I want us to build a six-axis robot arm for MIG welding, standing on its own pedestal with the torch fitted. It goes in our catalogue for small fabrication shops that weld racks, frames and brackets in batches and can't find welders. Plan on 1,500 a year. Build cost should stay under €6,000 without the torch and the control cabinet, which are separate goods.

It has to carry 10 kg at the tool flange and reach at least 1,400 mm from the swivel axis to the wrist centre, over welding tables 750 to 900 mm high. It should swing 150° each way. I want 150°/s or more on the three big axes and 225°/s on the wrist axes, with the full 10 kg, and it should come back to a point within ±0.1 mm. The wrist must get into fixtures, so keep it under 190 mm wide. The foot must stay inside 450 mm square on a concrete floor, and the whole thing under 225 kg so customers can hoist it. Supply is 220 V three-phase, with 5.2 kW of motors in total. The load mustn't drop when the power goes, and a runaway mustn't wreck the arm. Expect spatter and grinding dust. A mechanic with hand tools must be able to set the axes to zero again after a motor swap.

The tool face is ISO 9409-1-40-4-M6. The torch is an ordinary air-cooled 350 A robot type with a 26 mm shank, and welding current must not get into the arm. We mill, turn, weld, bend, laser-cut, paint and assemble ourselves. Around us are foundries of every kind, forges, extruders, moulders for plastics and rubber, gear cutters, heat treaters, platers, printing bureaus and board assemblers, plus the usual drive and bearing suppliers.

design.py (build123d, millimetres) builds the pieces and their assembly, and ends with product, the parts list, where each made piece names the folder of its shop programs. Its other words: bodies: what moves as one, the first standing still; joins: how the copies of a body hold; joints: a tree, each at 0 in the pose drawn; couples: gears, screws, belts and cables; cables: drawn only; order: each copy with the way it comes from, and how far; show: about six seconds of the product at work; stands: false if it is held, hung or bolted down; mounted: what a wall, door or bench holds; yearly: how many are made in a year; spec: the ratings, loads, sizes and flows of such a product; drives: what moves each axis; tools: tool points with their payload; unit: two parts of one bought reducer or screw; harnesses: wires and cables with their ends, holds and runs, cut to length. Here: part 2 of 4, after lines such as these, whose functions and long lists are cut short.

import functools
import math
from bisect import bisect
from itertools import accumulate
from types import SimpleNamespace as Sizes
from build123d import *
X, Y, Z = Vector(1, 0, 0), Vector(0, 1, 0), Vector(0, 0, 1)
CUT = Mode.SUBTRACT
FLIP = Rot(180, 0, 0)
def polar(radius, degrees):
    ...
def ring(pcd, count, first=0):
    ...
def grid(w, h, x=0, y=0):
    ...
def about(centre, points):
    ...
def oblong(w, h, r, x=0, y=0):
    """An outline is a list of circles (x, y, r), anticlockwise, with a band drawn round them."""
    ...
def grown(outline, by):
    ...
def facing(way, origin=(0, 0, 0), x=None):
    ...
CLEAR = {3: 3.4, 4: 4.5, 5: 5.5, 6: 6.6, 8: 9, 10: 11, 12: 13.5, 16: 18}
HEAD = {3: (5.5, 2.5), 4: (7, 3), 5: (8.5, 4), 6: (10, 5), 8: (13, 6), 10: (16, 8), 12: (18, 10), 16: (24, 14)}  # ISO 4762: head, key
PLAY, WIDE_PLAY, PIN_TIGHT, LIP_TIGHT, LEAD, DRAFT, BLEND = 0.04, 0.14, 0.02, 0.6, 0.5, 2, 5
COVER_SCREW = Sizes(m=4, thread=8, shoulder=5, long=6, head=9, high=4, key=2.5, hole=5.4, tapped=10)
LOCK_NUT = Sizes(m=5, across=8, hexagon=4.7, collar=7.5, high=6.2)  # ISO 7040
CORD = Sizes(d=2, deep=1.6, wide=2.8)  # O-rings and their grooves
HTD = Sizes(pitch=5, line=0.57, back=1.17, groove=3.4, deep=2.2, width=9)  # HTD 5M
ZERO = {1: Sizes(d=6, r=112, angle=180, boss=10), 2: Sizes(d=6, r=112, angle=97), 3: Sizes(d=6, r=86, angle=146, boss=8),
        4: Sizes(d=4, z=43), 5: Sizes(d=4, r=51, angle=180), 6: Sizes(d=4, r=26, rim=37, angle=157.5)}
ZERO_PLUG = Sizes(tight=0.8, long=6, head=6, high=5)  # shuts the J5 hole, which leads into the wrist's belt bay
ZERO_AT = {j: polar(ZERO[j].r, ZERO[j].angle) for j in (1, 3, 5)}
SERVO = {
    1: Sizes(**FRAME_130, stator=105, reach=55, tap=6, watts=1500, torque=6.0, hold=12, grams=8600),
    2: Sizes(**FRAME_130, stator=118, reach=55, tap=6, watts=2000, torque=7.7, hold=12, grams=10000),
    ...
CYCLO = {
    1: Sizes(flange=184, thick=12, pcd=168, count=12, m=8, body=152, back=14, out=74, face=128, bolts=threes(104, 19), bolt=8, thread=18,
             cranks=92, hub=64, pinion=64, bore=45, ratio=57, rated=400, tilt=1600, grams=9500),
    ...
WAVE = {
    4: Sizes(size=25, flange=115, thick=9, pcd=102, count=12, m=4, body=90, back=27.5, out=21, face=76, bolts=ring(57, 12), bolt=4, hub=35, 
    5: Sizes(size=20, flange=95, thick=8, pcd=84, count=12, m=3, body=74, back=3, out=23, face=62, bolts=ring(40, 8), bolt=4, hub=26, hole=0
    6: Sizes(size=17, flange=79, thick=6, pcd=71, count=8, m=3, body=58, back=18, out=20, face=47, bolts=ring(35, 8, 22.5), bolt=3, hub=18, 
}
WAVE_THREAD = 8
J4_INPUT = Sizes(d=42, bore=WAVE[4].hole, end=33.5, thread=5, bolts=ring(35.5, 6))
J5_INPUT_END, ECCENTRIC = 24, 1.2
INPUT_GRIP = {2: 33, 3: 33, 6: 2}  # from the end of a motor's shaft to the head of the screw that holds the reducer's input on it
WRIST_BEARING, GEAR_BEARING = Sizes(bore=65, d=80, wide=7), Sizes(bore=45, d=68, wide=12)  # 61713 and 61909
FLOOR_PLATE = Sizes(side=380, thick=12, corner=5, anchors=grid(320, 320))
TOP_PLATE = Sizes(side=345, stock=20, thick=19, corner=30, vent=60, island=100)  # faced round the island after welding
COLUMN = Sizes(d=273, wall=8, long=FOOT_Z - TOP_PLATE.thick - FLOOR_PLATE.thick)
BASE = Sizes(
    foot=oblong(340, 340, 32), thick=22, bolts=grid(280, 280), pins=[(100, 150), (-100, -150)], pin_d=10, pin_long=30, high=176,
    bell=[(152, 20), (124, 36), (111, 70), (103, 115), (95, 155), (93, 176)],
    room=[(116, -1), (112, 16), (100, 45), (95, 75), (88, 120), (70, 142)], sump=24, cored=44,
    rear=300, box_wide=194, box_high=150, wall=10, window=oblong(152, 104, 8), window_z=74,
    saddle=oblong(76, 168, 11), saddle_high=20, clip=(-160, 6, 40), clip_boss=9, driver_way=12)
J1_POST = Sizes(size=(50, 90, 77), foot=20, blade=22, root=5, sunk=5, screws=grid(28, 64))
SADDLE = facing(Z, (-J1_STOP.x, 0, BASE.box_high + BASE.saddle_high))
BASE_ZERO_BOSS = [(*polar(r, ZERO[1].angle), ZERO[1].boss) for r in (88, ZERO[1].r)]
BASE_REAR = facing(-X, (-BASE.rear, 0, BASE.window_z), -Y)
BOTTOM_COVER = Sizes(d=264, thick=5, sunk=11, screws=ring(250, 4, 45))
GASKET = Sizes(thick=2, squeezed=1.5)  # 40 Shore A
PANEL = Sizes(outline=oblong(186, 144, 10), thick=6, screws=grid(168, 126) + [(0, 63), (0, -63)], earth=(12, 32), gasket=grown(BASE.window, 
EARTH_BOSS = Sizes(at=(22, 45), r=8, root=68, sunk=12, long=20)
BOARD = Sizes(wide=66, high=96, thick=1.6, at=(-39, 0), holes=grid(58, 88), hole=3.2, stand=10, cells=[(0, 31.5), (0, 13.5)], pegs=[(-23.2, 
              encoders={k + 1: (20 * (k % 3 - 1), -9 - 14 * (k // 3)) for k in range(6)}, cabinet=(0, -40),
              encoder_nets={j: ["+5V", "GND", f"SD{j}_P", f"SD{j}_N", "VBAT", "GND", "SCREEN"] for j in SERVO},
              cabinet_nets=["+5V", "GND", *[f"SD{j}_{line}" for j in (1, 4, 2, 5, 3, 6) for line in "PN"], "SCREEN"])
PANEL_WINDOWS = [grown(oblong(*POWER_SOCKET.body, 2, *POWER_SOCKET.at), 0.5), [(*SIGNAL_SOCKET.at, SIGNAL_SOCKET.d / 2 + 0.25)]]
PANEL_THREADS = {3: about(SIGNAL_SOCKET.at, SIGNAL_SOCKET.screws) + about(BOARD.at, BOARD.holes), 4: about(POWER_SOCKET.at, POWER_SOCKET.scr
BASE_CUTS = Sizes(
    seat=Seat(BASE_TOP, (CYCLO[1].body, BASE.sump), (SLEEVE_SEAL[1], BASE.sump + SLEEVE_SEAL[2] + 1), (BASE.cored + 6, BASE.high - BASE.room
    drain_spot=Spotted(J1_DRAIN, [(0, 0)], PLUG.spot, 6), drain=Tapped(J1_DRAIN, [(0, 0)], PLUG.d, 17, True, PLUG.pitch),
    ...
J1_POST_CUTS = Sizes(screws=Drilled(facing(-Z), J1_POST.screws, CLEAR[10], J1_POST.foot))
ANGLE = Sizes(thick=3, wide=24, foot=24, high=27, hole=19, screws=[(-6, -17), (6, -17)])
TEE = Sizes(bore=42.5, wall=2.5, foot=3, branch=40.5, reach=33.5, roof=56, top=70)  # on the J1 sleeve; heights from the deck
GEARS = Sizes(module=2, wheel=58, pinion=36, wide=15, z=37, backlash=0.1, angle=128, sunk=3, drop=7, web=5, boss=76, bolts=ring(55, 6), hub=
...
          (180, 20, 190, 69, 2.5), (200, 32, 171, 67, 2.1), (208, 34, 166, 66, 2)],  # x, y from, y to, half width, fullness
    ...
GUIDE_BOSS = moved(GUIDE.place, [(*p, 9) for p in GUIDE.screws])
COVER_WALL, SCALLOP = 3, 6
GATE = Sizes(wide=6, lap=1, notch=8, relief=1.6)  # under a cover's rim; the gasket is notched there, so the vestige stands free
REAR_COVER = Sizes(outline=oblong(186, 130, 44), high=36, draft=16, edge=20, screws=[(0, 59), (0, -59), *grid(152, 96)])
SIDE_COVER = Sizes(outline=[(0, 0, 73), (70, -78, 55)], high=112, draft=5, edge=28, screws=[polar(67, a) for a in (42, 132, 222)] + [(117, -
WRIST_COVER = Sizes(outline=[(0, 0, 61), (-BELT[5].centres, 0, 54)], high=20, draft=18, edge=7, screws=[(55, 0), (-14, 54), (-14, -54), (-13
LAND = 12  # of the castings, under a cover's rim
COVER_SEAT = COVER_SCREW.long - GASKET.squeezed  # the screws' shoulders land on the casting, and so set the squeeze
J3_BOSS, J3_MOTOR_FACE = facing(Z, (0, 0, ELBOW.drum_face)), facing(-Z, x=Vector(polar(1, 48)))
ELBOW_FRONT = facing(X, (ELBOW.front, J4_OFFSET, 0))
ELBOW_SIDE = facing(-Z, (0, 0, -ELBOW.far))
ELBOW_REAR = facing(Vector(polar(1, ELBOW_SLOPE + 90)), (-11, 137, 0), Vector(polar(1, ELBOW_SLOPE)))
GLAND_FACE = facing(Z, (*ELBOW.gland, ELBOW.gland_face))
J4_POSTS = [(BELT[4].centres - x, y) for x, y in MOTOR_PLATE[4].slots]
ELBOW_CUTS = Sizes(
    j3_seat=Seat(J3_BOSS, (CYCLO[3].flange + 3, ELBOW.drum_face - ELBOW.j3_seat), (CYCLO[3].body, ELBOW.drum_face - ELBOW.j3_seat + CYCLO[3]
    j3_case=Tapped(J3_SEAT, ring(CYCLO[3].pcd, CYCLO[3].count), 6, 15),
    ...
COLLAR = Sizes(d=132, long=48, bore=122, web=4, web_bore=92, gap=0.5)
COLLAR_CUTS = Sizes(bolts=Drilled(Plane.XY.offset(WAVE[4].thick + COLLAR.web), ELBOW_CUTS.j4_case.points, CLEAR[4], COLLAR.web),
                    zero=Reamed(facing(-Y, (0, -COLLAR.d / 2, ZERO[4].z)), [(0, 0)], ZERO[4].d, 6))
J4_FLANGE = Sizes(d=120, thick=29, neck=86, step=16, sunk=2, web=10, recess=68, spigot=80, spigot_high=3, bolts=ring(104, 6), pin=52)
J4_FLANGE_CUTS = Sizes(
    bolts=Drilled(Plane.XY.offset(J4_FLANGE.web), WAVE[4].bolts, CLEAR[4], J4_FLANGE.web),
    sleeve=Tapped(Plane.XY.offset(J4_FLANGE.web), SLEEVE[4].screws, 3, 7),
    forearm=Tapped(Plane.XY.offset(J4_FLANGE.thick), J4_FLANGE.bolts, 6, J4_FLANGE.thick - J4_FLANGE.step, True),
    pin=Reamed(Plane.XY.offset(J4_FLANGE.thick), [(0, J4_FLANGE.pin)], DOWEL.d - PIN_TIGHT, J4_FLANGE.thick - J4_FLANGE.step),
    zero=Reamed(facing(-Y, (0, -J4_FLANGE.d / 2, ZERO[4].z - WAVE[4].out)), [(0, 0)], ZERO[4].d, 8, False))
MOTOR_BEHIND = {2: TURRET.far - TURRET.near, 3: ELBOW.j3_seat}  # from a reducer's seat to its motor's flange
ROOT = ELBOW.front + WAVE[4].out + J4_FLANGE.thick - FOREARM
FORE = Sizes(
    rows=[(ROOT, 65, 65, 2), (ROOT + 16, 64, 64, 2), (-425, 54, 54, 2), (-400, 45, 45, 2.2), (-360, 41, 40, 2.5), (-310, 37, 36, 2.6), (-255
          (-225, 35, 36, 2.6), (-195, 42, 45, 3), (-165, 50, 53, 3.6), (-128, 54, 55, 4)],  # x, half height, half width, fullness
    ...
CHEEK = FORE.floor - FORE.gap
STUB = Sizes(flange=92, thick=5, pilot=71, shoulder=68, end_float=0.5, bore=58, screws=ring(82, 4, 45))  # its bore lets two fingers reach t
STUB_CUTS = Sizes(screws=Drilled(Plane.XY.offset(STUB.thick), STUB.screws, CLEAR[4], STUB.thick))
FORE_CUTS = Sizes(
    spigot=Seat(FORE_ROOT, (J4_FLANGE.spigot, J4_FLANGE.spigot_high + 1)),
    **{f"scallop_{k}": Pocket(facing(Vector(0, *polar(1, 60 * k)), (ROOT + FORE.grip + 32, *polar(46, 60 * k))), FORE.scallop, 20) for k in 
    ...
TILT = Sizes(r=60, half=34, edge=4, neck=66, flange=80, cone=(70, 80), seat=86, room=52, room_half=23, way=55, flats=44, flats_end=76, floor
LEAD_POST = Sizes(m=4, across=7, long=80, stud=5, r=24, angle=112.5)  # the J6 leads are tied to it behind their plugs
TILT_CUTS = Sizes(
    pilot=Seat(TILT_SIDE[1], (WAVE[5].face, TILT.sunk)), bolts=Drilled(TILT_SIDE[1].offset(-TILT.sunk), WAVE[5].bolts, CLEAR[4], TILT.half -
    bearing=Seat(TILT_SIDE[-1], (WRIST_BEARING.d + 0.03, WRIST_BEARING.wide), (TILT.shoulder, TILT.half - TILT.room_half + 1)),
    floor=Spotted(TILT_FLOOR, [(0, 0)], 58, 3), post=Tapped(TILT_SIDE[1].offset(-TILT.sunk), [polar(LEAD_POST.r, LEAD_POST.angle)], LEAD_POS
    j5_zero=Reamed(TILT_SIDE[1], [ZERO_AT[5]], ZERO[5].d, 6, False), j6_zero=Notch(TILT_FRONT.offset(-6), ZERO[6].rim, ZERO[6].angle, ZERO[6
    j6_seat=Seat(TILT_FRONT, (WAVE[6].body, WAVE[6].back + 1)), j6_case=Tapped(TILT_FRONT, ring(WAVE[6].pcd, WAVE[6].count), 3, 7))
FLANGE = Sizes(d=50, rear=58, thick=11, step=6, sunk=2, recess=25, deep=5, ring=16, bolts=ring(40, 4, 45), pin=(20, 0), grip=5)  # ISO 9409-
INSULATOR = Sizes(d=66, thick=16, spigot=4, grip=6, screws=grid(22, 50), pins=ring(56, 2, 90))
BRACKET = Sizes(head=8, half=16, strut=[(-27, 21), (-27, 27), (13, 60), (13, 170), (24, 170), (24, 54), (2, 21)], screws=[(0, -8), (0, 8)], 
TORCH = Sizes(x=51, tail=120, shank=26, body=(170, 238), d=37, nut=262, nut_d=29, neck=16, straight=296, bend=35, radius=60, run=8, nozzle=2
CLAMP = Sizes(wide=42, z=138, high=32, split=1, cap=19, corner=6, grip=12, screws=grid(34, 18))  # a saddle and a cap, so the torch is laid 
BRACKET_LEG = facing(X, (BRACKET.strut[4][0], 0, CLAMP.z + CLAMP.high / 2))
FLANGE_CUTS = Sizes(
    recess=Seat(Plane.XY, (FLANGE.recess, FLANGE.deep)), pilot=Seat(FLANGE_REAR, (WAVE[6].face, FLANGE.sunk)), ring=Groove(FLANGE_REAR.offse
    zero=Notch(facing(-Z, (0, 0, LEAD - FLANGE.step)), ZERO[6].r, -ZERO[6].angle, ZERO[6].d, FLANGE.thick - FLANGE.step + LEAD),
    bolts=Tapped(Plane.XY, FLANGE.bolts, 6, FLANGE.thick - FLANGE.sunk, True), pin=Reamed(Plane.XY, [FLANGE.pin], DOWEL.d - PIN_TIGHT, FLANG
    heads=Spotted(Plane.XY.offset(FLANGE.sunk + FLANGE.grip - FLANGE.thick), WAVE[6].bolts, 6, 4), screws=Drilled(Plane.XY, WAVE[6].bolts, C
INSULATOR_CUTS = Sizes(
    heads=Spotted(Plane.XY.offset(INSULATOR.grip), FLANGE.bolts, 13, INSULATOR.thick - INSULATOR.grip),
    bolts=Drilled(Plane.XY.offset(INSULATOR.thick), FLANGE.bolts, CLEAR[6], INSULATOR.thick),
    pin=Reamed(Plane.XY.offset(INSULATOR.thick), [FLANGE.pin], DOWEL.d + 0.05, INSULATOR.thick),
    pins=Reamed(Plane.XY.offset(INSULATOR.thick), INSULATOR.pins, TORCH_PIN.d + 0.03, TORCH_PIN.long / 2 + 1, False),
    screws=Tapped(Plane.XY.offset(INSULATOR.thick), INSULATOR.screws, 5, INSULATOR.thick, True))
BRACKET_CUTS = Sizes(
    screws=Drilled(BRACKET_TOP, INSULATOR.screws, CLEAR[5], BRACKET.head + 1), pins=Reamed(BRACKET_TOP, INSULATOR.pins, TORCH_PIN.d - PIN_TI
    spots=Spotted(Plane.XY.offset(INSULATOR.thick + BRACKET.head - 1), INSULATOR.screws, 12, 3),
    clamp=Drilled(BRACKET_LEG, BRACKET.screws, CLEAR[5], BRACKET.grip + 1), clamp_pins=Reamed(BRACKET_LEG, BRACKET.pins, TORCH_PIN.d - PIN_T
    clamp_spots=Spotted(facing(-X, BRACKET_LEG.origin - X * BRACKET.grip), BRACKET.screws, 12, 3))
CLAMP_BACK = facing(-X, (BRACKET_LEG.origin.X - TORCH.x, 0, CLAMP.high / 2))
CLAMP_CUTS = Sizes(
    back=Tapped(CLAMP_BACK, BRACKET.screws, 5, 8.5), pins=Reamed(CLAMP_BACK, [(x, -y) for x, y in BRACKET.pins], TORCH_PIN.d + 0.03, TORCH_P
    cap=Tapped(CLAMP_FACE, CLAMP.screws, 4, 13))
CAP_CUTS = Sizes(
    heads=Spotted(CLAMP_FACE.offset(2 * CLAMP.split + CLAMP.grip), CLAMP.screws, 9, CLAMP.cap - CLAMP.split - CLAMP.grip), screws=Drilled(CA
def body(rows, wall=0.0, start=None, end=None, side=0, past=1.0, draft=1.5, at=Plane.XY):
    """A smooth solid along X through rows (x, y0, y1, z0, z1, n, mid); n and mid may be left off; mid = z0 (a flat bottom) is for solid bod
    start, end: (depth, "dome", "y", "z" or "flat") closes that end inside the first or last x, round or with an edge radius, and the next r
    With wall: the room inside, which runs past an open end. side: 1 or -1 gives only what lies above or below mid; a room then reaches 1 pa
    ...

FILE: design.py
# ---------------------------------------------------------------- features
def tangents(outline):
    """For each circle of an outline: the straight from it to the next."""
    lines = []
    for (x0, y0, r0), (x1, y1, r1) in zip(outline, outline[1:] + outline[:1]):
        a = math.atan2(y1 - y0, x1 - x0) - math.acos((r0 - r1) / math.hypot(x1 - x0, y1 - y0))
        lines.append((Vector(x0 + r0 * math.cos(a), y0 + r0 * math.sin(a)), Vector(x1 + r1 * math.cos(a), y1 + r1 * math.sin(a))))
    return lines


def band(outline):
    """The sketch of an outline."""
    if len(outline) == 1:
        return Face(Wire.make_circle(outline[0][2], Plane(origin=(*outline[0][:2], 0))))
    lines = tangents(outline)
    return Face(Wire([e for (a, b), (c, _) in zip(lines, lines[1:] + lines[:1]) for e in (Edge.make_line(a, b), Edge.make_tangent_arc(b, b - a, c))]))


def polygon(points):
    return Face(Wire.make_polygon([Vector(*p) for p in points]))


def pad(outline, z0, z1, at=Plane.XY, draft=0, mode=Mode.ADD):
    """An outline drawn from z0 to z1, narrowing on the way by the draft."""
    first = at.offset(z0) * band(outline)
    if not draft:
        return extrude(first, z1 - z0, dir=at.z_dir, mode=mode)
    return loft([first, at.offset(z1) * band(grown(outline, -abs(z1 - z0) * math.tan(math.radians(draft))))], ruled=True, mode=mode)


def prism(points, z0, z1, at=Plane.XY, mode=Mode.ADD):
    return extrude(at.offset(z0) * polygon(points), z1 - z0, dir=at.z_dir, mode=mode)


def rounds(points, d, z0, z1, at=Plane.XY, mode=Mode.ADD):
    return extrude([at.offset(z0) * band([(x, y, d / 2)]) for x, y in points], z1 - z0, dir=at.z_dir, mode=mode)


def disc(d, z0, z1, at=Plane.XY, mode=Mode.ADD):
    return rounds([(0, 0)], d, z0, z1, at, mode)


def hexagon(across):
    return ring(across / math.cos(math.pi / 6), 6)


def turn(profile, at=Plane.XY, mode=Mode.ADD):
    """A profile of (diameter, z) revolved about the plane's normal."""
    return revolve(at * polygon([(d / 2, 0, z) for d, z in profile]), Axis(at.origin, at.z_dir), mode=mode)


def tube(bore, d, z0, z1):
    return [(bore, z0), (d, z0), (d, z1), (bore, z1)]


def drilled_depth(holes):
    """A blind thread is drilled three pitches deeper, a blind reamed hole 2.5."""
    return holes.depth + (3 * holes.pitch if holes.kind == "tap" else 2.5)


def drilled_size(holes):
    return holes.d - holes.pitch if holes.kind == "tap" else round(holes.d) - (0.1 if holes.d < 8 else 0.2)


def machine(cuts):
    for cut in vars(cuts).values():
        if cut.kind == "seat":
            profile, top = [(0, 0)], 0
            for d, depth in cut.steps:
                profile += [(d + 2 * cut.lead, -top), (d, -top - cut.lead), (d, -depth)]
                top = depth
            turn(profile + [(0, -top)], cut.at, CUT)
        elif cut.kind == "pocket":
            pad(cut.outline, 0, cut.height, cut.at, mode=CUT)
        elif cut.kind == "groove":
            turn(tube(cut.d - CORD.wide, cut.d + CORD.wide, -CORD.deep, 0), cut.at, CUT)
        elif cut.kind == "spot":
            rounds(cut.points, cut.d, 0, cut.height, cut.at, CUT)
        else:
            rounds(cut.points, cut.d, -cut.depth, 0, cut.at, CUT)
            if cut.kind in ("tap", "ream") and not cut.through:
                rounds(cut.points, drilled_size(cut), -drilled_depth(cut), -cut.depth, cut.at, CUT)


# ---------------------------------------------------------------- castings
@functools.cache
def base_skin():
    with BuildPart() as box:
        pad(oblong(BASE.rear + 20, BASE.box_wide + 8, 8, -BASE.rear / 2 - 20), 0, BASE.box_high, draft=1.5)
        fillet(box.edges().group_by(Axis.Z)[-1], 8)
        split(bisect_by=BASE_REAR, keep=Keep.BOTTOM)
    with BuildPart() as skin:
        pad(BASE.foot, 0, BASE.thick, draft=DRAFT)
        fillet(skin.edges().group_by(Axis.Z)[-1], 4)
        with BuildSketch(Plane.XZ):
            with BuildLine():
                Spline(*BASE.bell)
                Polyline(BASE.bell[-1], (0, BASE.high), (0, BASE.bell[0][1]), BASE.bell[0])
            make_face()
        revolve(axis=Axis.Z)
        fillet(skin.edges(Select.NEW), 30)
        add(box.part)
        fillet(skin.edges(Select.NEW), 12)
        pad(BASE.saddle, 0, -BASE.saddle_high - 2, SADDLE, -8)
        pad(BASE_ZERO_BOSS, BASE.high, BASE.box_high - 2, draft=-DRAFT)
    return skin.part


@functools.cache
def base_room():
    with BuildPart() as room:
        turn([(0, -1), *[(2 * r, z) for r, z in BASE.room], (0, BASE.room[-1][1])])
        pad(oblong(BASE.box_wide - 2 * BASE.wall, BASE.box_high - 2 * BASE.wall - 2, 10), -18, -175, BASE_REAR)
        pad(BASE.window, 1, -20, BASE_REAR)
        pad(oblong(120, 96, 20), -170, -BASE.rear + 40, BASE_REAR)
        boss = EARTH_BOSS
        pad([(*boss.at, boss.r), (boss.at[0], boss.root, boss.r)], 1 - boss.sunk, -boss.sunk - boss.long, BASE_REAR, mode=CUT)
        pad([(0, 0, BASE.clip_boss)], 0, -BASE.clip[2], facing(Z, BASE.clip), -5, CUT)
    return room.part


def make_base():
    with BuildPart() as base:
        add(base_skin())
        add(base_room(), mode=CUT)
        machine(BASE_CUTS)
    return base.part


@functools.cache
def turret_skin():
    x, y, _ = J1_MOTOR_FACE.origin
    with BuildPart() as cheek:
        pad(TURRET.cheek, -TURRET.far, -TURRET.near, Plane.XZ)
        fillet(cheek.faces().filter_by(Plane.XZ).edges(), TURRET.edge)
    with BuildPart() as rim:
        pad(TURRET.drum, 0, 2 * TURRET.rim_high, draft=DRAFT)
        pad(TURRET.rim, 0, TURRET.rim_high, draft=2 * DRAFT)
        fillet(rim.edges(Select.NEW), BLEND)
    with BuildPart() as skin:
        pad(TURRET.drum, 0, TURRET.deck, draft=DRAFT)
        fillet(skin.edges().group_by(Axis.Z)[-1], 3)
        add(cheek.part)
        fillet(skin.edges(Select.NEW), 3)
        add(rim.part)
        pad([(x, y, TURRET.neck / 2)], TURRET.neck_top, 0, draft=-1.5)
        for lug in (TURRET.lug, [(*polar(80, ZERO[1].angle), 2 * ZERO[1].boss), (*ZERO_AT[1], ZERO[1].boss)]):
            pad(lug, 0, TURRET.rim_high + 3, draft=2 * DRAFT)
        for a in range(45, 360, 90):  # a column under each screw of the motor
            pad([(*polar(r, a), TURRET.column / 2) for r in (50, SERVO[1].pcd / 2)], 0, -TURRET.neck_top, J1_MOTOR_FACE, -1.5)
    return skin.part


def make_turret():
    with BuildPart() as turret:
        add(turret_skin())
        machine(TURRET_CUTS)
    return turret.part


def arm_rows(rows):
    return [(*row, 6, ARM.parting) for row in rows]


def stop_pad():
    return oblong(J3_STOP.size[0] + 8, J3_STOP.size[1] + 14, 8)


@functools.cache
def arm_skin():
    with BuildPart() as skin:
        add(body(arm_rows(ARM.rows), draft=DRAFT, **ARM.ends))
        add(body([(*row, 2) for row in ARM.flute]), mode=CUT)
        for j in (2, 3):
            pad([(0, 0, ARM.hub[j] / 2)], 0, ARM.inner[j] - ARM.parting + 6, HUB_FACE[j], -DRAFT)
        for place in ARM.pads:
            pad([(*p, ARM.pad_r) for p in ring(ARM.pad_holes, 2, 90)], 0, -8, facing(Z, place), -15)
        pad(stop_pad(), 0, ARM.stop_face - ARM.parting, J3_STOP_FACE, -DRAFT)
        for lug in ARM.lugs:
            pad(lug, ARM.lug_side, ARM.parting, draft=-1.5)
    return skin.part


@functools.cache
def arm_room():
    with BuildPart() as room:
        add(body(arm_rows([*ARM.mouths[:2], *ARM.rows[3:9], ARM.mouths[2]]), ARM.wall, draft=DRAFT))
        add(body([(x, y0 - 6, y1 + 6, z0 - ARM.wall, z1, 2) for x, y0, y1, z0, z1 in ARM.flute]), mode=CUT)
        pad([(*p, 9) for p in J3_STOP.screws], ARM.stop_face - ARM.stop_boss, -J3_STOP.sunk, J3_STOP_FACE, -30, CUT)
    return room.part


def make_upper_arm():
    with BuildPart() as arm:
        add(arm_skin())
        add(arm_room(), mode=CUT)
        machine(ARM_CUTS)
    return arm.part


def elbow_rows():
    return [(x, y0, y1, -half, half, n, 0) for x, y0, y1, half, n in ELBOW.rows]


@functools.cache
def elbow_skin():
    with BuildPart() as skin:
        add(body(elbow_rows(), **ELBOW.ends))
        pad([(0, 0, ELBOW.drum / 2 - 1)], 0, 8 - ELBOW.drum_face, J3_BOSS, -1.5)
        fillet(skin.edges(Select.NEW), 6)
        pad(grown(SIDE_COVER.outline, 1), 0, -50, ELBOW_SIDE, -DRAFT)
        fillet(skin.edges(Select.NEW), 3)
        disc(600, 0, 200, ELBOW_REAR, CUT)
        pad(GUIDE_BOSS, 0, -12, ELBOW_SIDE, -10)
        pad([(0, 0, ELBOW.gland_pad / 2)], 0, -8, GLAND_FACE, -15)
        for lug, foot in zip(ELBOW.lugs, ELBOW.lug_feet):
            pad(lug, ELBOW.drum_face - 1, foot, draft=-DRAFT)
        pad(ELBOW.zero_boss, ELBOW.drum_face - 1, 0, draft=-1.5)
        for x, top, half in ELBOW.ribs:
            for way in (1, -1):
                pad(oblong(2 * ELBOW.rib_r, 30, 4, x, top - 15), 0, way * half, draft=1.5)
    return skin.part


@functools.cache
def elbow_room():
    with BuildPart() as room:
        add(body(elbow_rows(), ELBOW.wall, **ELBOW.ends))
        disc(600, -ELBOW.rim - 4, 200, ELBOW_REAR, CUT)
        disc(400, -ELBOW.front_wall, 20, ELBOW_FRONT, CUT)
        pad([(0, 0, ELBOW.drum / 2), (-60, -60, ELBOW.drum / 2)], -2, ELBOW.drum_face, mode=CUT)
        rounds(J4_POSTS, ELBOW.post, ELBOW.plate_face - 2 - ELBOW.front, 0, ELBOW_FRONT, CUT)
        pad([(0, 0, ELBOW.post / 2)], 2, -70, facing(-Z, ELBOW.clip), -DRAFT, CUT)
        pad(grown(REAR_COVER.outline, -LAND), 1, -ELBOW.rim - 12, ELBOW_REAR)
        pad(grown(SIDE_COVER.outline, -LAND), 1, -45, ELBOW_SIDE)
    return room.part


def make_elbow_housing():
    with BuildPart() as elbow:
        add(elbow_skin())
        add(elbow_room(), mode=CUT)
        machine(ELBOW_CUTS)
    return elbow.part


def forearm_rows(rows):
    return [(x, -high, high, -wide, wide, n, 0) for x, high, wide, n in rows]


@functools.cache
def forearm_skin():
    with BuildPart() as skin:
        for way in (1, -1):
            pad(FORE.wrist, way * FORE.half, 0, draft=-1.5)
        fillet(skin.faces().filter_by(Plane.XY).edges(), FORE.edge)
        add(body(forearm_rows(FORE.rows)))
        for way in (1, -1):  # a crease along each side
            a, b = (Vector(x, y, way * z) for x, y, z in FORE.crease)
            disc(2 * FORE.crease_r, 0, (b - a).length, Plane(a, x_dir=Y, z_dir=b - a))
    return skin.part


@functools.cache
def forearm_room():
    root = FORE.root_bore / 2 + FORE.wall
    with BuildPart() as room:
        add(body(forearm_rows([(ROOT, root, root, 2), (-425, root, root, 2), *FORE.rows[4:8], (-195, 42, 40, 3), (-150, 49, 40, 3.6)]), FORE.wall))
        pad(FORE.room, -FORE.gap, FORE.gap)
    return room.part


def fork_gap(far=70):
    (x0, y0), (x1, y1) = FORE.throat
    x = x0 + (x1 - x0) * (far - y0) / (y1 - y0)
    return [(x0, y0), (x0, -y0), (x, -far), (far, -far), (far, far), (x, far)]


def make_forearm():
    with BuildPart() as forearm:
        add(forearm_skin())
        add(forearm_room(), mode=CUT)
        prism(fork_gap(), -FORE.gap, FORE.gap, mode=CUT)
        machine(FORE_CUTS)
    return forearm.part


@functools.cache
def tilt_skin():
    with BuildPart() as skin:
        for way in (1, -1):
            pad([(0, 0, TILT.r)], 0, way * TILT.half, draft=DRAFT)
        fillet(skin.faces().filter_by(Plane.XY).edges(), TILT.edge)
        turn([(0, 20), (TILT.neck, 20), (TILT.neck, TILT.cone[0]), (TILT.flange, TILT.cone[1]), (TILT.flange, TILT.seat), (0, TILT.seat)], Plane.YZ)
    return skin.part


@functools.cache
def tilt_room():
    with BuildPart() as neck:  # four flats beside the motor thicken the neck, which feeds the flange as it freezes
        disc(TILT.way, 50, TILT.flats_end, Plane.YZ)
        prism(grid(TILT.flats, TILT.flats), 50, TILT.flats_end, Plane.YZ, Mode.INTERSECT)
        disc(TILT.way, TILT.flats_end, TILT.seat + 1, Plane.YZ)
    with BuildPart() as room:
        for way in (1, -1):
            pad([(0, 0, TILT.room)], 0, way * TILT.room_half, draft=DRAFT)
        fillet(room.faces().filter_by(Plane.XY).edges(), TILT.edge)
        add(neck.part)
        pad(oblong(TILT.flats, TILT.flats, 10), 20, 51, Plane.YZ)
    return room.part


def make_tilt_body():
    with BuildPart() as tilt:
        add(tilt_skin())
        add(tilt_room(), mode=CUT)
        machine(TILT_CUTS)
    return tilt.part


@functools.cache
def bracket_skin():
    top, under, r = INSULATOR.thick, INSULATOR.thick + BRACKET.head, INSULATOR.d / 2 + 1
    with BuildPart() as head:
        prism([(-r, top), (r, top), (r, under), (0, under + 1.5), (-r, under)], -r, r, Plane.YZ)
        disc(INSULATOR.d, top, under + 2, mode=Mode.INTERSECT)
    with BuildPart() as skin:
        for way in (Plane.XZ, Plane.XZ.reverse()):
            with BuildSketch(way):
                Polygon(*[tuple(way.to_local_coords(Vector(x, 0, z)))[:2] for x, z in BRACKET.strut], align=None)
            extrude(amount=BRACKET.half, taper=DRAFT)
        add(head.part)
        pad(oblong(2 * BRACKET.half - 3, CLAMP.high - 3, 2), -3, 0, BRACKET_LEG)
    return skin.part


def make_torch_bracket():
    with BuildPart() as bracket:
        add(bracket_skin())
        machine(BRACKET_CUTS)
    return bracket.part


# ---------------------------------------------------------------- moulded covers
def cover_form(cover, inset):
    """A cover's dome with a scallop at each screw: its outside, or with inset the room under it."""
    with BuildPart() as form:
        pad(grown(cover.outline, -inset), 0, cover.high - inset, draft=cover.draft)
        fillet(form.edges().group_by(Axis.Z)[-1], cover.edge - inset)
        for x, y in cover.screws:
            pad([(x, y, SCALLOP + inset)], COVER_SEAT - 2 * inset, cover.high + 1, draft=-1, mode=CUT)
    return form.part


def gate_place(cover):
    """Where the x axis leaves a cover's rim."""
    return min(x - r for x, _, r in cover.outline), 0


def make_cover(cover):
    with BuildPart() as shell:
        add(cover_form(cover, 0))
        add(cover_form(cover, COVER_WALL), mode=CUT)
        rounds(cover.screws, COVER_SCREW.hole, 0, COVER_SEAT, mode=CUT)
    return shell.part


def gasket_shape(cover):
    if cover is PANEL:
        return Sizes(outline=PANEL.gasket, window=BASE.window, screws=[])
    return Sizes(outline=cover.outline, window=grown(cover.outline, -LAND), screws=cover.screws)


def make_gasket(cover):
    shape = gasket_shape(cover)
    with BuildPart() as gasket:
        pad(shape.outline, 0, GASKET.thick)
        pad(shape.window, 0, GASKET.thick, mode=CUT)
        if cover is not PANEL:
            rounds(shape.screws, COVER_SCREW.hole, 0, GASKET.thick, mode=CUT)
            notch = [(GATE.relief, -GATE.notch / 2), (GATE.relief, GATE.notch / 2), (GATE.relief - GATE.notch / 2, GATE.notch), (GATE.relief - GATE.notch / 2, -GATE.notch)]
            prism(about(gate_place(cover), notch), 0, GASKET.thick, mode=CUT)
    return gasket.part


def make_elbow_rear_cover():
    return make_cover(REAR_COVER)


def make_elbow_motor_cover():
    return make_cover(SIDE_COVER)


@functools.cache
def make_wrist_cover():
    return make_cover(WRIST_COVER)


# ---------------------------------------------------------------- plate and tube
def make_floor_plate():
    with BuildPart() as plate:
        with BuildSketch():
            RectangleRounded(FLOOR_PLATE.side, FLOOR_PLATE.side, FLOOR_PLATE.corner)
        extrude(amount=FLOOR_PLATE.thick)
        with Locations(*FLOOR_PLATE.anchors):
            Hole(CLEAR[16] / 2)
    return plate.part


def make_column():
    with BuildPart() as column:
        with BuildSketch():
            Circle(COLUMN.d / 2)
            Circle(COLUMN.d / 2 - COLUMN.wall, mode=CUT)
        extrude(amount=COLUMN.long)
    return column.part


def make_top_plate():
    with BuildPart() as plate:
        with BuildSketch():
            RectangleRounded(TOP_PLATE.side, TOP_PLATE.side, TOP_PLATE.corner)
        extrude(amount=TOP_PLATE.thick)
        disc(TOP_PLATE.island, 0, TOP_PLATE.stock)
        Hole(TOP_PLATE.vent / 2)
        with Locations(*BASE.bolts):
            Hole(16 / 2)
        with Locations(*BASE.pins):
            Hole((BASE.pin_d - PIN_TIGHT) / 2)
    return plate.part


def make_bottom_cover():
    with BuildPart() as cover:
        disc(BOTTOM_COVER.d, 0, BOTTOM_COVER.thick)
        with Locations(*BOTTOM_COVER.screws):
            Hole(CLEAR[5] / 2)
    return cover.part


def make_connector_plate():
    with BuildPart() as plate:
        pad(PANEL.outline, 0, PANEL.thick)
        for window in PANEL_WINDOWS:
            pad(window, 0, PANEL.thick, mode=CUT)
        for d, points in {CLEAR[5]: PANEL.screws, **PANEL_THREADS}.items():
            with Locations(*points):
                Hole(d / 2)
    return plate.part


def slot_outlines(plate):
    return [[(x + way * PLATE_TRAVEL / 2, y, CLEAR[plate.m] / 2) for way in (1, -1)] for x, y in plate.slots]


def make_motor_plate(j):
    with BuildPart() as plate:
        pad(MOTOR_PLATE[j].outline, 0, MOTOR_PLATE[j].thick)
        Hole(PLATE_BORE / 2)
        with PolarLocations(SERVO[j].pcd / 2, 4, 45):
            Hole(SERVO[j].m / 2)
        for slot in slot_outlines(MOTOR_PLATE[j]):  # they tension the belt
            pad(slot, 0, MOTOR_PLATE[j].thick, mode=CUT)
        if j == 4:
            machine(J4_PLATE_CUTS)
    return plate.part


def make_j4_motor_plate():
    return make_motor_plate(4)


def make_j5_motor_plate():
    return make_motor_plate(5)


def make_clip_angle():
    t = ANGLE.thick
    with BuildPart() as angle:
        with BuildSketch(Plane.YZ) as side:
            Polygon((0, 0), (0, ANGLE.high), (-t, ANGLE.high), (-t, t), (-ANGLE.foot, t), (-ANGLE.foot, 0), align=None)
            fillet(side.vertices().sort_by_distance((-t, t))[0], t)
            fillet(side.vertices().sort_by_distance((0, 0))[0], 2 * t)
        extrude(amount=ANGLE.wide / 2, both=True)
        rounds(ANGLE.screws, CLEAR[5], 0, t, mode=CUT)
        rounds([(0, ANGLE.hole)], CLEAR[5], 0, t, Plane.XZ, CUT)
    return angle.part


def make_battery_board():
    with BuildPart() as board:
        with BuildSketch():
            Rectangle(BOARD.wide, BOARD.high)
        extrude(amount=BOARD.thick)
        with Locations(*BOARD.holes):
            Hole(BOARD.hole / 2)
        with Locations(*BOARD.cells), Locations(*BOARD.pegs):
            Hole(BOARD.peg / 2)
    return board.part


# ---------------------------------------------------------------- turned and milled pieces
def involute(teeth):
    """The sketch of a spur gear of 20 degrees, with a tooth on the x axis."""
    m, pressure = GEARS.module, math.radians(20)
    pitch = m * teeth / 2
    base, root, tip = pitch * math.cos(pressure), pitch - 1.25 * m, pitch + m

    def half(r):
        a = math.acos(min(base / r, 1))
        return math.degrees((math.pi * m / 2 - GEARS.backlash) / (2 * pitch) + math.tan(pressure) - pressure - math.tan(a) + a)

    edges = []
    for k in range(teeth):
        up, down, following = ([Vector(polar(r, 360 * n / teeth + side * half(r))) for r in (root, pitch, tip)] for n, side in ((k, -1), (k, 1), (k + 1, -1)))
        edges += [Edge.make_three_point_arc(*up), Edge.make_line(up[-1], down[-1]), Edge.make_three_point_arc(*down[::-1]), Edge.make_line(down[0], following[0])]
    return Face(Wire(edges))


def keyed_bore(servo, z0, z1):
    """DIN 6885 hub."""
    disc(servo.shaft, z0, z1, mode=CUT)
    prism(grid(keyway_top(servo), servo.key + PLAY, keyway_top(servo) / 2), z0, z1, mode=CUT)


def keyway_top(servo):
    return servo.shaft / 2 + 0.4 * servo.key + 0.3


def centre_gear_blank():
    tip, top = GEARS.module * (GEARS.wheel + 2), GEARS.wide
    hub, bore, seat = CYCLO[1].hub, CYCLO[1].bore, GEAR_BEARING.d - PIN_TIGHT
    end, web, shoulder = -GEARS.drop - GEARS.sunk, GEARS.web - GEARS.drop, top - GEAR_BEARING.wide
    return Sizes(outside=[(GEARS.boss, end), (GEARS.boss, -1), (GEARS.boss + 2, 0), (tip - 2 * LEAD, 0), (tip, LEAD), (tip, top - LEAD), (tip - 2 * LEAD, top)],
                 inside=[(hub + 2 * LEAD, end), (hub, end + LEAD), (hub, -GEARS.drop), (bore, -GEARS.drop), (bore, web), (hub - 0.5, web), (hub - 0.5, shoulder),
                         (seat, shoulder), (seat, top - LEAD), (seat + 2 * LEAD, top)])


def pinion_blank():
    tip, top, bore = GEARS.module * (GEARS.pinion + 2), GEARS.hub_top, SERVO[1].shaft
    return Sizes(outside=[(tip - 2 * LEAD, 0), (tip, LEAD), (tip, GEARS.wide - LEAD), (tip - 2 * LEAD, GEARS.wide), (GEARS.hub + 2, GEARS.wide), (GEARS.hub, GEARS.wide + 1),
                          (GEARS.hub, top - LEAD), (GEARS.hub - 2 * LEAD, top)],
                 inside=[(bore + 2 * LEAD, 0), (bore, LEAD), (bore, top - LEAD), (bore + 2 * LEAD, top)])


def j1_plate_blank():
    p, face = J1_PLATE, CYCLO[1].face
    d = p.d - WIDE_PLAY
    return Sizes(outside=[(d - 2 * LEAD, 0), (d, LEAD), (d, p.thick - 1), (d - 2, p.thick)],
                 inside=[(face + 2 * LEAD, 0), (face, LEAD), (face, p.sunk), (p.bore, p.sunk), (p.bore, p.thick - LEAD), (p.bore + 2 * LEAD, p.thick)])


def j1_sleeve_blank():
    """A steel tube: its journal fits the deck and carries the centre gear's bearing, and the lip seal runs on its hardened, ground tip."""
    s = SLEEVE[1]
    journal = s.d - PLAY / 2
    return Sizes(outside=[(s.tip - 2, -s.length), (s.tip, 3 - s.length), (s.tip, s.track - s.length), (s.shank, s.track + 2 - s.length), (s.shank, -s.journal - 5), (journal, -s.journal), (journal, 0),
                          (s.collar, 0), (s.collar, s.thick), (TEE.bore, s.thick), (TEE.bore, s.spigot - LEAD), (TEE.bore - 2 * LEAD, s.spigot)],
                 inside=[(s.bore + 1.6, -s.length), (s.bore, 3 - s.length), (s.bore, s.spigot - 8), (s.bore + 4, s.spigot)])


def j4_sleeve_form(bore=False):
    """The sleeve's outside, or its bore. The wall bends round into the collar, so the mouth is rounded by one wall more than the root."""
    s = SLEEVE[4]
    root = s.d - WIDE_PLAY
    d, z = (root - 2 * s.wall, s.thick) if bore else (root, 0)
    tip = [(s.tip - 2 * s.wall, -s.length)] if bore else [(s.tip - 1.6, -s.length), (s.tip, 3 - s.length)]
    with BuildPart() as form:
        turn([(0, -s.length), *tip, (d, z), (s.collar, z), (s.collar, z + s.thick), (0, z + s.thick)])
        fillet(form.edges().filter_by(GeomType.CIRCLE).sort_by_distance((d / 2, 0, z))[0], s.fillet + s.wall * bore)
    return form.part


def collar_blank():
    c, wave = COLLAR, WAVE[4]
    return Sizes(outside=[(c.d - 2 * LEAD, c.gap), (c.d, c.gap + LEAD), (c.d, c.long - 1), (c.d - 2, c.long)],
                 inside=[(wave.flange + 2 * LEAD, c.gap), (wave.flange, c.gap + LEAD), (wave.flange, wave.thick), (c.web_bore, wave.thick), (c.web_bore, wave.thick + c.web),
                         (c.bore, wave.thick + c.web), (c.bore, c.long - LEAD), (c.bore + 2 * LEAD, c.long)])


def j4_flange_blank():
    f, face, bore, relief = J4_FLANGE, WAVE[4].face, SLEEVE[4].d, SLEEVE[4].fillet
    spigot, top = f.spigot - PLAY, f.thick + f.spigot_high
    return Sizes(outside=[(f.neck, -f.sunk), (f.neck, f.step), (f.d, f.step), (f.d, f.thick - LEAD), (f.d - 2 * LEAD, f.thick), (spigot, f.thick), (spigot, top - LEAD), (spigot - 2 * LEAD, top)],
                 inside=[(face + 2 * LEAD, -f.sunk), (face, LEAD - f.sunk), (face, 0), (bore, 0), (bore, f.web - relief), (bore + 2 * relief, f.web), (f.recess, f.web), (f.recess, top)])


def pulley_d(teeth):
    return round(teeth * HTD.pitch / math.pi - 2 * HTD.line, 2)


def ring_pulley_blank():
    p, d = RING_PULLEY, pulley_d(RING_PULLEY.teeth)
    return Sizes(outside=[(p.flange, 0), (p.flange, p.rim), (d, p.rim), (d, p.wide)],
                 inside=[(J4_INPUT.d + 2 * LEAD, 0), (J4_INPUT.d, LEAD), (J4_INPUT.d, p.sunk), (J4_INPUT.bore, p.sunk), (J4_INPUT.bore, p.wide)])


def tool_flange_blank():
    f = FLANGE
    return Sizes(outside=[(f.rear, -f.thick), (f.rear, -f.step - LEAD), (f.rear - 2 * LEAD, -f.step), (f.d, -f.step), (f.d, -LEAD), (f.d - 2 * LEAD, 0)],
                 inside=[(0, -f.thick), (0, 0)])


def insulator_blank():
    i, spigot = INSULATOR, FLANGE.recess - PLAY
    return Sizes(outside=[(spigot - 2 * LEAD, -i.spigot), (spigot, LEAD - i.spigot), (spigot, 0), (i.d, 0), (i.d, i.thick - LEAD), (i.d - 2 * LEAD, i.thick)],
                 inside=[(0, -i.spigot), (0, i.thick)])


def blank(shape):
    turn(shape.outside + shape.inside[::-1])

def make_j1_centre_gear():
    with BuildPart() as gear:
        blank(centre_gear_blank())
        extrude(involute(GEARS.wheel), GEARS.wide, dir=Z, both=True, mode=Mode.INTERSECT)
        machine(GEAR_CUTS)
    return gear.part


def make_j1_pinion():
    with BuildPart() as pinion:
        blank(pinion_blank())
        extrude(involute(GEARS.pinion), GEARS.hub_top, dir=Z, mode=Mode.INTERSECT)
        keyed_bore(SERVO[1], 0, GEARS.hub_top)
    return pinion.part


def make_j1_output_plate():
    with BuildPart() as plate:
        blank(j1_plate_blank())
        machine(J1_PLATE_CUTS)
    return plate.part


def make_j1_cable_sleeve():
    with BuildPart() as sleeve:
        blank(j1_sleeve_blank())
        rounds(SLEEVE[1].screws, CLEAR[3], 0, SLEEVE[1].thick, mode=CUT)
    return sleeve.part


def make_j4_cable_sleeve():
    with BuildPart() as sleeve:
        add(j4_sleeve_form())
        add(j4_sleeve_form(bore=True), mode=CUT)
        rounds(SLEEVE[4].screws, CLEAR[3], 0, SLEEVE[4].thick, mode=CUT)
    return sleeve.part


def make_collar():
    with BuildPart() as collar:
        blank(collar_blank())
        machine(COLLAR_CUTS)
    return collar.part


def make_j4_output_flange():
    with BuildPart() as flange:
        blank(j4_flange_blank())
        machine(J4_FLANGE_CUTS)
    return flange.part


def belt_grooves(teeth, z0, z1):
    centre = pulley_d(teeth) / 2 - HTD.deep + HTD.groove / 2
    groove = band([(centre + 4, 0, HTD.groove / 2), (centre, 0, HTD.groove / 2)])
    extrude([Pos(0, 0, z0) * Rot(0, 0, 360 * k / teeth) * groove for k in range(teeth)], z1 - z0, dir=Z, mode=CUT)


def make_j4_ring_pulley():
    with BuildPart() as pulley:
        blank(ring_pulley_blank())
        belt_grooves(RING_PULLEY.teeth, RING_PULLEY.rim, RING_PULLEY.wide)
        machine(RING_PULLEY_CUTS)
    return pulley.part


def stub_blank():
    s, b = STUB, WRIST_BEARING
    shoulder, nose, pilot = TILT.half - FORE.floor + s.end_float, b.bore - PLAY / 2, s.pilot - PLAY
    end = shoulder - s.end_float - b.wide
    return Sizes(outside=[(nose - 2 * LEAD, end), (nose, end + LEAD), (nose, shoulder), (s.shoulder, shoulder), (s.shoulder, -CHEEK), (pilot, 1.5 - CHEEK), (pilot, 0), (s.flange, 0),
                          (s.flange, s.thick - 1), (s.flange - 2, s.thick)],
                 inside=[(s.bore + 2, end), (s.bore, end + 1), (s.bore, -3), (s.bore + 4, 2), (s.bore + 12, s.thick)])


def make_j5_stub_axle():
    with BuildPart() as stub:
        blank(stub_blank())
        machine(STUB_CUTS)
    return stub.part


def make_tool_flange():
    with BuildPart() as flange:
        blank(tool_flange_blank())
        machine(FLANGE_CUTS)
    return flange.part


def make_insulator():
    with BuildPart() as insulator:
        blank(insulator_blank())
        machine(INSULATOR_CUTS)
    return insulator.part


def make_clamp_half(back, face, cuts):
    with BuildPart() as half:
        prism(grid(abs(back - face), CLAMP.wide, (back + face) / 2), 0, CLAMP.high)
        fillet(half.edges().filter_by(Axis.Z).sort_by_distance((back, 0, 0))[:2], CLAMP.corner)
        disc(TORCH.shank - PLAY, 0, CLAMP.high, mode=CUT)
        machine(cuts)
    return half.part


def make_torch_clamp():
    return make_clamp_half(CLAMP_BACK.origin.X, -CLAMP.split, CLAMP_CUTS)


def make_torch_clamp_cap():
    return make_clamp_half(CLAMP.cap, CLAMP.split, CAP_CUTS)


def make_j1_stop_post():
    wide, long, high = J1_POST.size
    with BuildPart() as post:
        with BuildSketch(Plane.YZ) as side:
            Rectangle(long, J1_POST.foot, align=(Align.CENTER, Align.MIN))
            Rectangle(J1_POST.blade, high, align=(Align.CENTER, Align.MIN))
            fillet(side.vertices().sort_by_distance((0, J1_POST.foot))[:2], J1_POST.root)
        extrude(amount=wide / 2, both=True)
        machine(J1_POST_CUTS)
    return post.part


def make_j2_stop_block():
    wide, thick, _ = J2_STOP.size
    with BuildPart() as block:
        Box(*J2_STOP.size, align=(Align.CENTER, Align.CENTER, Align.MIN))
        with Locations((0, J2_STOP.step)):  # a step clears the reducer's flange
            Box(wide, thick, J2_STOP.low, align=(Align.CENTER, Align.MIN, Align.MIN), mode=CUT)
        machine(J2_STOP_CUTS)
    return block.part


# ---------------------------------------------------------------- servo motors: flange face on z = 0, shaft up, sockets toward +x
def key_outline(servo):
    return [(way * (servo.key_long - servo.key) / 2, 0, servo.key / 2) for way in (1, -1)]


def key_seat(servo, end=None):
    return facing(X, (servo.shaft / 2 - 0.6 * servo.key, 0, (end or servo.reach) - 2 - servo.key_long / 2), Z)


def socket_mouths(servo):
    """The power socket on the brake's housing and the signal socket on the encoder's."""
    x, seam = servo.side / 2 + servo.stand, -servo.stator - servo.brake
    return facing(X, (x, 0, seam + servo.apart), Z), facing(X, (x, 0, seam - servo.apart), Z)


def socket(servo, which):
    mouth = socket_mouths(servo)[which]
    depth = mouth.origin.X - 0.3 * servo.side
    if servo.socket:
        disc(servo.socket[which], -depth, 0, mouth)
    else:
        pad(oblong(1.6 * servo.apart, 2.2 * servo.apart, 1), -depth, 0, mouth)


def make_servo_stator(j):
    s = SERVO[j]
    with BuildPart() as stator:
        with BuildSketch():
            Rectangle(s.side, s.side)
            Circle(s.corner / 2, mode=Mode.INTERSECT)
        extrude(amount=-s.stator)
        for a in range(45, 360, 90):  # channels for the screws and their driver
            pad([(*polar(s.pcd / 2, a), HEAD[s.m][0] / 2 + 1.5), (*polar(s.pcd, a), 0.4 * s.pcd)], -s.stator, -s.flange, mode=CUT)
        turn([(0, 0), (s.pilot - PLAY, 0), (s.pilot - PLAY, s.boss - LEAD), (s.pilot - 1, s.boss), (0, s.boss)])
        rounds(ring(s.pcd, 4, 45), CLEAR[s.m], -s.flange, 0, mode=CUT)
        disc(s.side / 2 + 1, 8 - s.stator, -s.flange - 4, mode=CUT)
        Hole(s.shaft / 2 + 1.55)
    return stator.part


def make_servo_rotor(j):
    s = SERVO[j]
    seam = -s.stator - s.brake
    with BuildPart() as rotor:
        turn([(0, seam - 8), (s.shaft + 3, seam - 8), (s.shaft + 3, s.boss + 1), (s.shaft - PLAY / 2, s.boss + 1), (s.shaft - PLAY / 2, s.reach - LEAD), (s.shaft - 1, s.reach), (0, s.reach)])
        disc(s.side / 2, 8.2 - s.stator, -s.flange - 4.2)  # magnets
        disc(0.6 * s.side, -s.stator - 6, -s.stator - 1)  # brake disc
        disc(0.45 * s.side, seam - 8, seam - 6)  # code disc
        pad(key_outline(s), 0, s.key, key_seat(s), mode=CUT)
        if s.tap:
            disc(s.tap, s.reach - 3 * s.tap, s.reach, mode=CUT)
    return rotor.part


def make_servo_brake(j):
    s = SERVO[j]
    with BuildPart() as brake:
        disc(s.brake_d, -s.stator - s.brake, -s.stator)
        socket(s, 0)
        disc(0.6 * s.side + 1, -s.stator - 6.3, -s.stator, mode=CUT)
        disc(s.shaft + 4, -s.stator - s.brake, -s.stator, mode=CUT)
    return brake.part


def make_servo_encoder(j):
    s = SERVO[j]
    seam = -s.stator - s.brake
    with BuildPart() as encoder:
        disc(s.cap, seam - s.encoder, seam)
        fillet(encoder.edges().group_by(Axis.Z)[0], s.cap / 10)
        socket(s, 1)
        disc(0.55 * s.side, seam - s.encoder + 8, seam, mode=CUT)
    return encoder.part


def make_key(j):
    with BuildPart() as key:
        pad(key_outline(SERVO[j]), 0, SERVO[j].key)
    return key.part


# ---------------------------------------------------------------- cycloidal reducers: seat on z = 0, output up
def cyclo_inside(c):
    long = c.back + c.out
    level = lambda share: round(share * long - c.back)
    section = round(0.3 * (c.body - c.face))
    return Sizes(races=(level(0.06), level(0.54)), race_wide=level(0.22) - level(0.06), race_bore=c.face - 6, race_d=c.face + 2 * section,
                 low=level(0.22), high=level(0.54), disc=(level(0.54) - level(0.22)) / 2, pins=c.face + section, spurs=level(0.8), top=c.out - 4,
                 post=0.16 * c.face, posts=ring(0.72 * c.face, 3, 60), journal=0.1 * c.face, spur=c.cranks - c.pinion - 1, groove=-c.back / 2)


def make_cyclo_case(j):
    c, i = CYCLO[j], cyclo_inside(CYCLO[j])
    pilot = c.body - (WIDE_PLAY if c.body > 160 else PLAY)
    with BuildPart() as case:
        turn([(i.race_d, -c.back), (pilot - 2, -c.back), (pilot, 1 - c.back), (pilot, 0), (c.flange, 0), (c.flange, c.thick - LEAD), (c.flange - 1, c.thick), (c.body, c.thick),
              (c.body, i.top - 1), (c.body - 2, i.top), (i.race_d, i.top), (i.race_d, i.high), (i.pins, i.high), (i.pins, i.low), (i.race_d, i.low)])
        turn(tube(c.body - 2 * CORD.deep, c.body + 1, i.groove - CORD.wide / 2, i.groove + CORD.wide / 2), mode=CUT)
        rounds(ring(c.pcd, c.count), CLEAR[c.m], 0, c.thick, mode=CUT)
    return case.part


def make_cyclo_carrier(j):
    c, i = CYCLO[j], cyclo_inside(CYCLO[j])
    face = c.face - PLAY
    with BuildPart() as carrier:
        turn([(c.hub + 1, -c.back), (face, -c.back), (face, c.out - LEAD), (face - 1, c.out), (c.hub + 1, c.out)])
        turn(tube(i.race_bore - 0.1, c.body, i.races[0] - 0.05, i.races[1] + i.race_wide + 0.05), mode=CUT)
        disc(c.body, i.low, i.high, mode=CUT)
        rounds(i.posts, i.post, i.low, i.high)
        rounds(ring(c.cranks, 3), i.journal, -c.back, c.out, mode=CUT)
        rounds(ring(c.cranks, 3), i.spur + 2, i.spurs, c.out, mode=CUT)
        rounds(c.bolts, c.bolt, c.out - c.thread, c.out, mode=CUT)
    return carrier.part


def make_cyclo_bearing(j):
    i = cyclo_inside(CYCLO[j])
    with BuildPart() as bearing:
        turn(tube(i.race_bore, i.race_d, 0, i.race_wide))
    return bearing.part


def make_cyclo_disc(j):
    c, i = CYCLO[j], cyclo_inside(CYCLO[j])
    with BuildPart() as wheel:
        rounds([(0, ECCENTRIC)], i.pins - 2 * ECCENTRIC - 0.6, 0.5 - i.disc / 2, i.disc / 2 - 0.5)
        Hole(c.hub / 2 + 2)
        with Locations(*i.posts):
            Hole(i.post / 2 + 2 * ECCENTRIC)
        with PolarLocations(c.cranks / 2, 3):
            Hole(i.journal / 2 + 2)
    return wheel.part


def make_cyclo_crank(j):
    c, i = CYCLO[j], cyclo_inside(CYCLO[j])
    with BuildPart() as crank:
        disc(i.journal, -c.back, c.out - 2)
        disc(i.journal + 4, i.low, i.high)
        disc(i.spur, i.spurs + 1, i.top)
    return crank.part


def end_screw_hole(j, floor, top):
    disc(CLEAR[SERVO[j].tap], floor, top, mode=CUT)
    disc(HEAD[SERVO[j].tap][0] + 1, floor + INPUT_GRIP[j], top, mode=CUT)


def make_cyclo_input(j):
    c, i, s = CYCLO[j], cyclo_inside(CYCLO[j]), SERVO[j]
    with BuildPart() as shaft:
        if c.bore:
            turn([(c.bore, 1 - c.back), (c.hub - PLAY, 1 - c.back), (c.hub - PLAY, J1_INPUT_END - LEAD), (c.hub - 1, J1_INPUT_END), (c.bore, J1_INPUT_END)])
            turn(tube(c.bore, c.hub + 3.6, i.low + 0.1, i.high - 0.1))
            rounds(GEARS.bolts, 4, J1_INPUT_END - WAVE_THREAD, J1_INPUT_END, mode=CUT)
        else:
            mouth, floor = s.boss + 1 - MOTOR_BEHIND[j], s.reach - MOTOR_BEHIND[j]
            turn([(0, mouth), (c.hub - 2, mouth), (c.hub, mouth + 2), (c.hub, floor + 4), (c.pinion, floor + 8), (c.pinion, i.top), (0, i.top)])
            keyed_bore(s, mouth, floor)
            end_screw_hole(j, floor, i.top)
    return shaft.part


def make_lip_seal(bore, d, wide):
    with BuildPart() as seal:
        turn([(d - 1, 0), (d, 0.7), (d, wide), (d - 4, wide), (d - 4, 2), (bore + 5, 2), (bore + 4, wide - 0.5), (bore + 3, wide - 0.5), (bore - LIP_TIGHT, wide - 2), (bore + 3, 0)])
    return seal.part


def make_cyclo_seal(j):
    return make_lip_seal(CYCLO[j].face, cyclo_inside(CYCLO[j]).race_d, 8)


# ---------------------------------------------------------------- strain wave reducers: flange on z = 0, output up
def wave_inside(w):
    return Sizes(room=w.face - 8, floor=4 - w.back, roof=w.out - 11, race=(w.face - 3, w.face + 8, w.out - 10, w.out - 5))


def make_wave_housing(j):
    w, i = WAVE[j], wave_inside(WAVE[j])
    body_d, flange, top = w.body - PLAY, w.flange - PLAY, w.out - 4
    with BuildPart() as housing:
        turn([(w.hub + 0.1, -w.back), (body_d - 1, -w.back), (body_d, LEAD - w.back), (body_d, 0), (flange, 0), (flange, w.thick - LEAD), (flange - 1, w.thick), (body_d, w.thick),
              (body_d, top - LEAD), (body_d - 1, top), (w.face + 1, top), (w.face + 1, i.roof - 0.5), (i.room, i.roof - 0.5), (i.room, i.floor), (w.hub + 0.1, i.floor)])
        turn(tube(*i.race), mode=CUT)
        rounds(ring(w.pcd, w.count), CLEAR[w.m], 0, w.thick, mode=CUT)
        if j == 6:  # this one carries its motor
            disc(SERVO[j].pilot, -w.back, 3 - w.back, mode=CUT)
            rounds(ring(SERVO[j].pcd, 4, 45), SERVO[j].m, -w.back, WAVE_THREAD + 1 - w.back, mode=CUT)
    return housing.part


def make_wave_bearing(j):
    with BuildPart() as bearing:
        turn(tube(*wave_inside(WAVE[j]).race))
    return bearing.part


def make_wave_output(j):
    w, i = WAVE[j], wave_inside(WAVE[j])
    face, cup = w.face - PLAY, i.room - 1
    with BuildPart() as output:
        turn([(0, i.roof), (cup - 2, i.roof), (cup - 2, i.floor + 1), (cup, i.floor + 1), (cup, i.roof), (face, i.roof), (face, w.out - LEAD), (face - 1, w.out), (0, w.out)])
        turn(tube(i.race[0] - 0.1, i.race[1], i.race[2] - 0.05, i.race[3] + 0.05), mode=CUT)
        rounds(w.bolts, w.bolt, w.out - WAVE_THREAD, w.out, mode=CUT)
        if w.hole:
            Hole(w.hole / 2)
    return output.part


def make_wave_generator(j):
    w, i, s = WAVE[j], wave_inside(WAVE[j]), SERVO[j]
    with BuildPart() as generator:
        with BuildSketch(Plane.XY.offset(i.floor + 0.2)):
            Ellipse(i.room / 2 - 1.8, i.room / 2 - 2.6)
        extrude(amount=0.6 * (i.roof - i.floor))
        disc(w.hub, s.boss + 1 - w.back if j == 6 else -w.back - 1, i.roof - 1)
        if j == 4:
            disc(J4_INPUT.d - PLAY, -J4_INPUT.end, -w.back - 0.2)
            rounds(J4_INPUT.bolts, 3, -J4_INPUT.end, J4_INPUT.thread - J4_INPUT.end, mode=CUT)
            Hole(J4_INPUT.bore / 2)
        elif j == 5:
            turn([(0, 0), (s.shaft - PLAY / 2, 0), (s.shaft - PLAY / 2, LEAD - J5_INPUT_END), (s.shaft - 1, -J5_INPUT_END), (0, -J5_INPUT_END)])
            pad(key_outline(s), 0, s.key, Plane(FLIP * key_seat(s, J5_INPUT_END).location), mode=CUT)
        else:
            keyed_bore(s, -w.back, s.reach - w.back)
            end_screw_hole(j, s.reach - w.back, i.roof)
    return generator.part


# ---------------------------------------------------------------- other bought parts
def make_motor_pulley():
    p = PULLEY
    with BuildPart() as pulley:
        disc(pulley_d(p.teeth), p.hub_long, p.wide)
        belt_grooves(p.teeth, p.hub_long, p.wide)
        disc(p.flange, p.hub_long, p.hub_long + p.rim)
        disc(p.hub, 0, p.hub_long)
        keyed_bore(SERVO[5], 0, p.wide)
        disc(SET_SCREW.d, -SET_SCREW.long - 2, 10, SET_SCREW.at, CUT)
    return pulley.part


def make_belt(j):
    """Round the motor's pulley at the origin and the driven one on the x axis."""
    pulleys = [(BELT[j].centres, 0, pulley_d(BELT[j].driven) / 2), (0, 0, pulley_d(PULLEY.teeth) / 2)]
    with BuildPart() as belt:
        pad(grown(pulleys, HTD.line + HTD.back), -HTD.width / 2, HTD.width / 2)
        pad(pulleys, -HTD.width, HTD.width, mode=CUT)
        for a, b in tangents(pulleys):
            rounds([tuple(a + (b - a).normalized() * s)[:2] for s in range(14, int((b - a).length) - 12, HTD.pitch)], 3, -HTD.width / 2, HTD.width / 2)
    return belt.part


def make_ball_bearing(b):
    with BuildPart() as bearing:
        turn(tube(b.bore, b.d, 0, b.wide))
        chamfer(bearing.edges().filter_by(GeomType.CIRCLE), LEAD)
    return bearing.part


def make_bearing_ring(b, outer):
    middle = (b.bore + b.d) / 2
    with BuildPart() as race:
        turn(tube(*((middle + 0.1, b.d) if outer else (b.bore, middle)), 0, b.wide))
    return race.part


def make_o_ring(bore):
    with BuildPart() as cord:
        Torus((bore + CORD.d) / 2, CORD.d / 2)
    return cord.part


def make_spigot_ring(j):
    return make_o_ring(CYCLO[j].body - 2 * CORD.deep)


def make_cover_screw():
    s = COVER_SCREW
    with BuildPart() as screw:
        turn([(0, -s.thread), (0.8 * s.m, -s.thread), (s.m, 0.1 * s.m - s.thread), (s.m, 0), (s.shoulder, 0), (s.shoulder, s.long), (s.head, s.long),
              (s.head, s.long + s.high - LEAD), (s.head - 2 * LEAD, s.long + s.high), (0, s.long + s.high)])
        prism(hexagon(s.key), s.long + s.high / 2, s.long + s.high, mode=CUT)
    return screw.part


def make_lock_nut():
    with BuildPart() as nut:
        prism(hexagon(LOCK_NUT.across), 0, LOCK_NUT.hexagon)
        disc(LOCK_NUT.collar, 0, LOCK_NUT.high)
        Hole(LOCK_NUT.m / 2)
    return nut.part


@functools.cache
def make_screw(d, length):
    head, key = HEAD[d]
    with BuildPart() as screw:
        turn([(0, -length), (0.8 * d, -length), (d, 0.1 * d - length), (d, 0), (head, 0), (head, 0.9 * d), (head - 0.2 * d, d), (0, d)])
        prism(hexagon(key), 0.45 * d, d, mode=CUT)
    return screw.part


def make_set_screw():
    with BuildPart() as screw:
        turn([(0, -SET_SCREW.long), (2.5, -SET_SCREW.long), (SET_SCREW.d, 0.75 - SET_SCREW.long), (SET_SCREW.d, 0), (0, 0)])
        prism(hexagon(2), -2.5, 0, mode=CUT)
    return screw.part


def make_washer(bore, d, thick):
    with BuildPart() as washer:
        turn(tube(bore, d, 0, thick))
    return washer.part


def make_dowel_pin(d, long):
    with BuildPart() as pin:
        disc(d, 0, long)
        chamfer(pin.edges().filter_by(GeomType.CIRCLE), LEAD)
    return pin.part


def make_anchor_bolt():
    with BuildPart() as bolt:
        prism(hexagon(24), 0, 13)
        disc(32, 0, 3)
        disc(16, -FLOOR_PLATE.thick, 0)  # it ends where the concrete begins
    return bolt.part


def make_screw_plug(p):
    with BuildPart() as plug:
        turn([(0, -p.length), (p.d, -p.length), (p.d, 0), (p.head, 0), (p.head, p.high), (0, p.high)])
        prism(hexagon(p.key), -2, p.high, mode=CUT)
    return plug.part


def make_zero_plug():
    p, d = ZERO_PLUG, ZERO[5].d + ZERO_PLUG.tight
    with BuildPart() as plug:
        turn([(0, -p.long), (d - 2 * LEAD, -p.long), (d, 2 * LEAD - p.long), (d, 0), (p.head, 0), (p.head, p.high), (0, p.high)])
    return plug.part


def make_standoff():
    with BuildPart() as standoff:
        prism(hexagon(5.5), 0, BOARD.stand)
        disc(3, -PANEL.thick, 0)
        disc(3, BOARD.stand - 6, BOARD.stand, mode=CUT)
    return standoff.part


def make_lead_post():
    with BuildPart() as post:
        prism(hexagon(LEAD_POST.across), 0, LEAD_POST.long)
        disc(LEAD_POST.m, -LEAD_POST.stud, 0)
    return post.part
